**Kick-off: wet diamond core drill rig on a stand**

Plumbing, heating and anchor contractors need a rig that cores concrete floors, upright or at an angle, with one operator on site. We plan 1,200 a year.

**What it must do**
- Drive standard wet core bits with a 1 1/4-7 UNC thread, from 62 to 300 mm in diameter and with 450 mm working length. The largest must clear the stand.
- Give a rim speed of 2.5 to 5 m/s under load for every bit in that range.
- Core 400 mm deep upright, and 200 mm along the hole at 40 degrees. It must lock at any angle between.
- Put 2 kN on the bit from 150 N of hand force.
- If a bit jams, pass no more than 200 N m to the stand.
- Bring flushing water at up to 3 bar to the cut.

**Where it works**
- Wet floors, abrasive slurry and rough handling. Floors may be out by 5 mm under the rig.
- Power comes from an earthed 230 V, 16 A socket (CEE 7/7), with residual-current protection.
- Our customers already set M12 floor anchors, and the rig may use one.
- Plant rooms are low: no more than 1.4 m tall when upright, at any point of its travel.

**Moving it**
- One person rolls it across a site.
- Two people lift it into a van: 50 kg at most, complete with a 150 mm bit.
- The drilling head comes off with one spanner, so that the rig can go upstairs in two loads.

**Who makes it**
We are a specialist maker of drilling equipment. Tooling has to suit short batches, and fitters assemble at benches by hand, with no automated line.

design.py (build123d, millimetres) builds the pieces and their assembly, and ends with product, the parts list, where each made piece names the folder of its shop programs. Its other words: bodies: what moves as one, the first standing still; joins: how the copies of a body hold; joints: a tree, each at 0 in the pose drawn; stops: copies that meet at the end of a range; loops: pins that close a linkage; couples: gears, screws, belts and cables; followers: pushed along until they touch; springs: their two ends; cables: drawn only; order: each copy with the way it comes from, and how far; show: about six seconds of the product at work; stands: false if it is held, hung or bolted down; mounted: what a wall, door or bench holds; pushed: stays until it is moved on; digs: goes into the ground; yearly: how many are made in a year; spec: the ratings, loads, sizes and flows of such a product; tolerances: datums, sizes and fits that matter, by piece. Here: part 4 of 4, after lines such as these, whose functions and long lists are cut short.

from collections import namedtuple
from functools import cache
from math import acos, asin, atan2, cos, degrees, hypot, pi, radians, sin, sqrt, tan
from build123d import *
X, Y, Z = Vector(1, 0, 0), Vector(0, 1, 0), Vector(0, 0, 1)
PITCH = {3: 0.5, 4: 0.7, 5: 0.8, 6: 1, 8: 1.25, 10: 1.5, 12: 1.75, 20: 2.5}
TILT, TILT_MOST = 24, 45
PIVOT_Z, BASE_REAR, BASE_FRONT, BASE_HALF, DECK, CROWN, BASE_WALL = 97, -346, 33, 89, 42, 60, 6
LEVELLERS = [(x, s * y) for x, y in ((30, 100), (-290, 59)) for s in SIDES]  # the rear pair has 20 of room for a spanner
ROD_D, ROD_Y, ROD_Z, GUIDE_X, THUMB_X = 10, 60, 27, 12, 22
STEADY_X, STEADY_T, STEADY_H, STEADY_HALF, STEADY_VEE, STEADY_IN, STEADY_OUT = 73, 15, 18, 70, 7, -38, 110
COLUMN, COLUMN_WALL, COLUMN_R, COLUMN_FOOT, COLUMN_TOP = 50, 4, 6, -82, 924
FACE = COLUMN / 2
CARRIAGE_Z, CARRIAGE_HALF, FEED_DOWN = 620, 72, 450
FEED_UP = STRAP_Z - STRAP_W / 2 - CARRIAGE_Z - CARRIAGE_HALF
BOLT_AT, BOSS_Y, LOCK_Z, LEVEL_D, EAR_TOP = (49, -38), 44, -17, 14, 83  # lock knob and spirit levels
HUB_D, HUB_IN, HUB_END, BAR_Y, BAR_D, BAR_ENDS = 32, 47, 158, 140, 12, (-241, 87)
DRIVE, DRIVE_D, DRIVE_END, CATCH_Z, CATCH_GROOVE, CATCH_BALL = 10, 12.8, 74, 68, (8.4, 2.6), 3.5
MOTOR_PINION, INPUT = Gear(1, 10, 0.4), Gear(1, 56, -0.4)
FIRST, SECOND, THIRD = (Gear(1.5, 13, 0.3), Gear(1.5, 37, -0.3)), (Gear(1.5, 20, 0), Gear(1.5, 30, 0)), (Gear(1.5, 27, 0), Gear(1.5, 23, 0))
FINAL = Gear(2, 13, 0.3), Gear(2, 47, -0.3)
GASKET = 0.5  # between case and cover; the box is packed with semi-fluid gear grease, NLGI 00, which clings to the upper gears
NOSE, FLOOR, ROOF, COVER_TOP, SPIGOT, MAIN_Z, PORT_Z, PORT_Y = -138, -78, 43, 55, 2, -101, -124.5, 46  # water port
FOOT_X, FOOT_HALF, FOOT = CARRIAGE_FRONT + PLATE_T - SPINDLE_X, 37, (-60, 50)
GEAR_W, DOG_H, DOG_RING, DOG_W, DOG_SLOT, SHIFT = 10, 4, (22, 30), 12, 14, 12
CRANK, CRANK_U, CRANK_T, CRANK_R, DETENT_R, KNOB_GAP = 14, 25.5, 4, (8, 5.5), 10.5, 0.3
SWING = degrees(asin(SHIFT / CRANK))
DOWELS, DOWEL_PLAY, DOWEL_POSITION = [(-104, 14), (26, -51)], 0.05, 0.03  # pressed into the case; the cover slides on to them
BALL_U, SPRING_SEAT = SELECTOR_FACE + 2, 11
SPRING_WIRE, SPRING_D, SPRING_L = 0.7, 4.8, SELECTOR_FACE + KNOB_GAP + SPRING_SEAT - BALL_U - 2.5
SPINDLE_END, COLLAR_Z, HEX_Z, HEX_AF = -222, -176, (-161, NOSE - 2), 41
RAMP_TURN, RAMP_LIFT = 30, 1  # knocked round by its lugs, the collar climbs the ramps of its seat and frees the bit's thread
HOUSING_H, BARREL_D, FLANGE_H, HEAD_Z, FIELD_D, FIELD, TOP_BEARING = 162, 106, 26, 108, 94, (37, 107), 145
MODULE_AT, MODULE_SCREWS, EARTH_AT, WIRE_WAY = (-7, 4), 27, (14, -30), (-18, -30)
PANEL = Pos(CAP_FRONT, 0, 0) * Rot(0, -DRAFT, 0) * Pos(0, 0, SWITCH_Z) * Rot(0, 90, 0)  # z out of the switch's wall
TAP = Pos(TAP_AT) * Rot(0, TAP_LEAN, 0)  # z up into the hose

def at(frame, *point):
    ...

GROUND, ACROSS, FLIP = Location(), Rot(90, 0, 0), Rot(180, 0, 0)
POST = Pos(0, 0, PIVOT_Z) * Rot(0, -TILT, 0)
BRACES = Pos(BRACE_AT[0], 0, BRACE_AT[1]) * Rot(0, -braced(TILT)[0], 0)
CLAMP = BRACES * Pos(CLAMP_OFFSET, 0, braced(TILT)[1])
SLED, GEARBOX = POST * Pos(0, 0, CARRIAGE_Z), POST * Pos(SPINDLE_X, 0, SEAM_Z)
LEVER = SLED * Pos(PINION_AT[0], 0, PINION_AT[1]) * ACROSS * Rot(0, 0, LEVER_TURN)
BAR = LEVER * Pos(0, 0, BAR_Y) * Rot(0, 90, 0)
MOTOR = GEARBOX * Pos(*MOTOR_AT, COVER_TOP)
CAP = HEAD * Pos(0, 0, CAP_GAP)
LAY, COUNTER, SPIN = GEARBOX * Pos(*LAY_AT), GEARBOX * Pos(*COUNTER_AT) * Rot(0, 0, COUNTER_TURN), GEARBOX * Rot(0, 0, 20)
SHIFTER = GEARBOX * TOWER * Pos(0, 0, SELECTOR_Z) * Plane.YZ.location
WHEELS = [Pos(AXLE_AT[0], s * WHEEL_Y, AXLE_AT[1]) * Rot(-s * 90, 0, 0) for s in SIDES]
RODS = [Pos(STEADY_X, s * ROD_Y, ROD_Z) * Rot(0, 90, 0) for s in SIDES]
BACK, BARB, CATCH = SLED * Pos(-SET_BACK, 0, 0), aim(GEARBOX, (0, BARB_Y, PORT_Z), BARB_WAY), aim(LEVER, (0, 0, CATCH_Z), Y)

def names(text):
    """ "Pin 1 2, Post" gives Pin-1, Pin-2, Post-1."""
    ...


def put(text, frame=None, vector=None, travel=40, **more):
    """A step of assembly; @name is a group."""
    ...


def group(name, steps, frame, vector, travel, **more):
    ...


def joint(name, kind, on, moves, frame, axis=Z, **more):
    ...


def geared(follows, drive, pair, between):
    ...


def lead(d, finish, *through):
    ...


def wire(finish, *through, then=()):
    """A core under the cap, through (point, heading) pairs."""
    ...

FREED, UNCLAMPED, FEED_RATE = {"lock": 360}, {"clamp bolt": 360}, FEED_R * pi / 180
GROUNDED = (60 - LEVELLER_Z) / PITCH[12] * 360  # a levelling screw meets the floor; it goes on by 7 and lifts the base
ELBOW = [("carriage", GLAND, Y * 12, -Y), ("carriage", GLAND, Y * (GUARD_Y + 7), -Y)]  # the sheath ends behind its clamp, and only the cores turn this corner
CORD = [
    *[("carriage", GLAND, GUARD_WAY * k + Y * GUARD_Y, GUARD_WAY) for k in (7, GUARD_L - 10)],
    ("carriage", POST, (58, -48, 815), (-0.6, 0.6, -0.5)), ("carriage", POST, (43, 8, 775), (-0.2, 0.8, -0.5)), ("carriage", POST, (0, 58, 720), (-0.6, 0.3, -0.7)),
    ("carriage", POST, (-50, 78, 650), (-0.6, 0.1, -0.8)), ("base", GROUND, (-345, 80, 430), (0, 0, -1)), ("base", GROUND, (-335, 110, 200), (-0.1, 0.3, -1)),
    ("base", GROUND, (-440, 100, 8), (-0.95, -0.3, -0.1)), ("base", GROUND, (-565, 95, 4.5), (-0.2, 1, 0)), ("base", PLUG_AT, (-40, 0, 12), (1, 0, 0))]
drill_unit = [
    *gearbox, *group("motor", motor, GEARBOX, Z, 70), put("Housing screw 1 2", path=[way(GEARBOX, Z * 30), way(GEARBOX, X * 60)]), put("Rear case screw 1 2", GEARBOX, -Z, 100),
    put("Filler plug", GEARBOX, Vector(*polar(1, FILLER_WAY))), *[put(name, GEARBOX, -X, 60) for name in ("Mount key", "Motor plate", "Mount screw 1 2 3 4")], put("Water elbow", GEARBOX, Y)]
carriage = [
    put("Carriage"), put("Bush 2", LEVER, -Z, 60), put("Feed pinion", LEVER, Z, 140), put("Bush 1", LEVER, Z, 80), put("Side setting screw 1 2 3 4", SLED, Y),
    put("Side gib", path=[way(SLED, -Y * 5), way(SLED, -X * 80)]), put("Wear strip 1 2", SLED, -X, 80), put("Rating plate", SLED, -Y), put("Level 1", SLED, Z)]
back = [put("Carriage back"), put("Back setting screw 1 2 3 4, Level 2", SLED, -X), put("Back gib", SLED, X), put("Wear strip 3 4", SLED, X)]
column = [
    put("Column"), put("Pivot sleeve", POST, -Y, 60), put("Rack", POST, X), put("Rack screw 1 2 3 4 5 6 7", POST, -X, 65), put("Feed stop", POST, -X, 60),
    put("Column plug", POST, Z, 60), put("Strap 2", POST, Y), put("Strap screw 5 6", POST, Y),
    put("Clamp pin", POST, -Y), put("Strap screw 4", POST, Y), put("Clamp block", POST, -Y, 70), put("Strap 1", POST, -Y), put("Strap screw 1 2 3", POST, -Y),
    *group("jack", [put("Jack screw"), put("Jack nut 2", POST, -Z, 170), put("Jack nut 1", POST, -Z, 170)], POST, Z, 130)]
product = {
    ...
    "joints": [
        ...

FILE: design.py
        *[joint(f"leveller {k}", "screw", "base", f"leveller {k}", Pos(*p, DECK), pitch=PITCH[12], range=[GROUNDED, 23 * 360], comes_out=True) for k, p in enumerate(LEVELLERS, 1)],
        joint("thumb screw", "screw", "base", "thumb screw", Pos(THUMB_X, -ROD_Y, DECK), pitch=1, range=[0, 11 * 360], comes_out=True),
        joint("steady", "slide", "base", "steady", RODS[0], range=[STEADY_IN, STEADY_OUT], after={"thumb screw": 360, **FREED, "lever": 100 / FEED_RATE, **UNCLAMPED, "tilt": -TILT},
              holds_by=names("Thumb screw, Steady rod 1")),
        joint("tilt", "hinge", "base", "column", POST, -Y, range=[-TILT, TILT_MOST - TILT], after=UNCLAMPED, holds_by=names("Clamp jaw, Brace 1")),
        joint("braces", "hinge", "base", "braces", BRACES, -Y), joint("clamp", "slide", "braces", "clamp", CLAMP),
        joint("clamp bolt", "screw", "clamp", "clamp bolt", CLAMP, -X, pitch=PITCH[10], range=[0, 10 * 360], comes_out=True),
        joint("jack", "screw", "column", "jack", POST * Pos(0, 0, COLUMN_TOP), pitch=PITCH[20], range=[0, 45 * 360], comes_out=True),
        joint("feed", "slide", "column", "carriage", SLED, range=[-FEED_DOWN, FEED_UP], after=FREED, holds_by=names("Lock knob, Column")),
        joint("lock", "screw", "carriage", "lock", SLED * Pos(0, FACE, LOCK_Z), Y, pitch=PITCH[8], range=[0, 19 * 360], comes_out=True),
        joint("lever", "hinge", "carriage", "pinion", LEVER, range=[-FEED_DOWN / FEED_RATE, FEED_UP / FEED_RATE], after=FREED, holds_by=names("Lock knob, Column")),
        joint("hub", "slide", "pinion", "lever", LEVER, range=[0, DRIVE_END + 3 - HUB_IN], comes_out=True, holds_by=names("Catch ball, Feed pinion")),
        joint("catch", "slide", "lever", "catch", CATCH, range=[0, 1]),

        joint("release", "screw", "spindle", "collar", SPIN, pitch=-360 * RAMP_LIFT / RAMP_TURN, range=[-RAMP_TURN, 0], holds_by=names("Release collar, Release seat")),
        joint("motor", "hinge", "carriage", "armature", MOTOR), joint("layshaft", "hinge", "carriage", "layshaft", LAY), joint("countershaft", "hinge", "carriage", "countershaft", COUNTER),
        joint("first gear", "hinge", "carriage", "first gear", COUNTER), joint("third gear", "hinge", "carriage", "third gear", COUNTER), joint("spindle", "hinge", "carriage", "spindle", SPIN),
        joint("selector", "hinge", "carriage", "selector", SHIFTER, range=[-SWING, SWING], holds_by=names("Detent ball, Gear case")),
        joint("slider", "turn-slide", "carriage", "slider", COUNTER, range={"slide": [-SHIFT, SHIFT]}), joint("detent", "slide", "selector", "ball", SHIFTER * Pos(DETENT_R, 0, BALL_U), range=[0, 0.6]),
        joint("switch", "hinge", "carriage", "toggle", CAP * PANEL * Pos(0, 0, 3.2), Y, range=[-24, 0], holds_by=names("Switch toggle, Switch")),
        joint("tap", "hinge", "carriage", "tap", GEARBOX * TAP * Pos(0, 0, -22), X, range=[0, 90], holds_by=names("Tap handle, Tap"))],
    "loops": [{"between": ["clamp", "column"], "at": at(CLAMP, 0, 0, 0), "axis": [0, 1, 0]}],
    "stops": [{"joint": j, "at": v, "between": names(pair)} for j, v, pair in (
        ("tilt", -TILT, "Column, Base"), ("tilt", TILT_MOST - TILT, "Clamp jaw, Tilt stop 1"), ("feed", -FEED_DOWN, "Carriage back, Feed stop"), ("feed", FEED_UP, "Carriage back, Strap 1"),
        ("selector", SWING, "Sliding gear, Third gear"), ("selector", -SWING, "Sliding gear, First gear"))],
    "couples": [  # second speed; in first and third the sliding gear leaves its mesh and its dogs take the drive from that gear
        {"follows": "feed", "drive": "lever", "ratio": FEED_RATE, "between": names("Rack, Feed pinion")},
        geared("layshaft", "motor", (MOTOR_PINION, INPUT), "Input gear, Armature"), geared("slider.turn", "layshaft", SECOND, "Sliding gear, Layshaft"),
        {"follows": "countershaft", "drive": "slider.turn", "ratio": 1, "between": names("Sliding key, Sliding gear")},
        geared("first gear", "layshaft", FIRST, "First gear, Layshaft"), geared("third gear", "layshaft", THIRD, "Third gear, Layshaft"),
        geared("spindle", "countershaft", FINAL, "Spindle gear, Countershaft")],
    "followers": [{"joint": "slider.slide", "between": names("Sliding gear, Selector pin"), "pushed": True}, {"joint": "detent", "between": names("Detent ball, Gear case"), "toward": -1},
                  {"joint": "catch", "between": names("Catch ball, Feed pinion"), "toward": -1}],
    "springs": [{"copy": "Detent spring-1", "from": ["ball", at(SHIFTER, DETENT_R, 0, BALL_U + 2.5)], "to": ["selector", at(SHIFTER, DETENT_R, 0, BALL_U + 2.5 + SPRING_L)]}],
    "cables": [
        lead(9, "black rubber", *CORD), wire("#9ac830 plastic", ((EARTH_AT[0] - 12, EARTH_AT[1], 1.7), (-1, 0, 0.5)), then=ELBOW + CORD),
        *[wire(finish, ((32, -10, z), -Y), ((20, -24, z), (-1, -0.6, 0)), then=ELBOW + CORD) for finish, z in (("brown plastic", 24), ("blue plastic", 14))],
        *[wire(finish, ((28.5, 5, z), -X), ((MODULE_AT[0] + 22, 5, z - 4), -X)) for finish, z in (("brown plastic", 24), ("blue plastic", 14))],
        *[wire("black plastic", ((x, MODULE_AT[1] - 16, 14), -Y), ((x, WIRE_WAY[1], 2), -Z), ((x, WIRE_WAY[1], FIELD[1] + 10 - HOUSING_H), -Z)) for x in (WIRE_WAY[0] - 2, WIRE_WAY[0] + 2)]],
    "order": [
        put("Base"), put("Axle", GROUND, -Y, 260),
        *[step for k in (1, 2, 3, 4) for step in group(f"leveller {k}", [put(f"Levelling screw {k}"), put(f"Levelling nut {k}", GROUND, -Z, 70)], GROUND, Z, 60)],
        *group("steady", [put("Steady"), put("Steady rod 1 2", GROUND, -X)], GROUND, X, 170), put("Small clip 1 2", GROUND, -Z), put("Thumb screw", GROUND, Z),
        *group("column", column, POST, Z, 150), put("Pivot washer 1", GROUND, -Y), put("Pivot bolt", GROUND, -Y, 130), put("Pivot washer 2", GROUND, Y), put("Pivot nut", GROUND, Y),
        *[step for k in (1, 2) for step in group(f"brace {k}", [put(f"Brace {k}"), put(f"Brace cap {k}", BRACES, Z), put(f"Tilt stop {k}", BRACES, -X)], BRACES, -X, 30)],
        put("Brace bolt", GROUND, -Y, 90), put("Brace nut", GROUND, Y, 30), *[put(name, CLAMP, -X, 50) for name in ("Clamp jaw", "Clamp washer", "Clamp bolt")],
        *[step for k in (0, 1) for step in (put(f"Wheel disc {k + 1}, Tyre {k + 1}", WHEELS[k], Z, 80), put(f"Wheel washer {k + 1}", WHEELS[k], Z), put(f"Wheel clip {k + 1}", WHEELS[k], -X))],
        *group("carriage", carriage, SLED, X, 90), *group("back", back, SLED, -X, 30),
        *[put(f"{name} 1 2 3 4", SLED, -X, 35) for name in ("Back screw", "Back setting nut")], put("Side setting nut 1 2 3 4, Lock knob", SLED, Y),
        put("Lever hub", LEVER, Z), put("Hub catch, Catch ball", LEVER, Y), put("Lever bar", BAR, -Z, 120), put("Bar screw", LEVER, Y), put("Grip 1", BAR, Z, 80), put("Grip 2", BAR, -Z, 80),
        *group("drill", drill_unit, SLED, X, 60), put("Plate bolt", SLED, -Y, 90),
        *group("hose", [put("Hose"), put("Hose ferrule 1", BARB, -Z), *[put(name, GEARBOX * TAP, -Z) for name in ("Hose ferrule 2", "Tap, Tap handle", "Hose coupling")]], BARB, Z, 20),
        put("Release seat, Release collar", SPIN, -Z, 70),
        *group("bit", [put("Bit lid"), put("Bit hub", SPIN, Z), put("Bit barrel", SPIN, -Z), put("Diamond segment 1 2 3 4 5 6 7 8 9 10 11 12", SPIN, -Z)], SPIN, -Z, 50), put("Mains plug, Plug earth", GROUND, Z)],
    "show": [{"move": {**FREED, "switch": -24}, "seconds": 0.5}, {"move": {"motor": 22000, "lever": -300 / FEED_RATE}, "seconds": 2.6, "steady": True},
             {"move": {"motor": 33000, "lever": 60 / FEED_RATE}, "seconds": 1.3, "steady": True}, {"move": {"switch": 0, "lock": 0, **UNCLAMPED}, "seconds": 0.5},
             {"move": {"tilt": -TILT}, "seconds": 1.2}, {"move": {"clamp bolt": 0}, "seconds": 0.4}],
    "digs": names("Bit barrel, Diamond segment 1 2 3 4 5 6 7 8 9 10 11 12"),
    "stands": False, "mounted": names("Base"),  # an anchor through the slot must bolt it down before the drill unit goes on: upright, the unit overhangs the base
    "tolerances": {name: {"datums": [[FOOT_X + 10, 0, seam], bearing], "features": [{"at": [*p, z], "size": "H7", "position": DOWEL_POSITION} for p in DOWELS]}  # from the seam and the spindle's bearing seat
                   for name, seam, bearing, z in (("Gear case", -GASKET, [0, 0, MAIN_Z + 7], -4), ("Gear cover", 0, [0, 0, 7], 4))},
    "spec": {"volts": 230, "watts": 3420, "mates": [["Spindle-1", "1 1/4-7"]],
             "work": [{"drive": "lever", "by": "hand", "out": "feed", "travel": FEED_DOWN + FEED_UP, "newtons": 2000}],
             "loads": [{"joint": "spindle", "newton_metres": 85}, {"joint": "lever", "newtons": 250}],
             "flows": [{"of": "water", "bar": 3, "in": at(GEARBOX * TAP, 0, 0, -90), "out": at(SPIN, 0, 0, SPINDLE_END + 15), "open": {"tap": 0}, "shut": {"tap": 90}, "bore": 5}]},
}
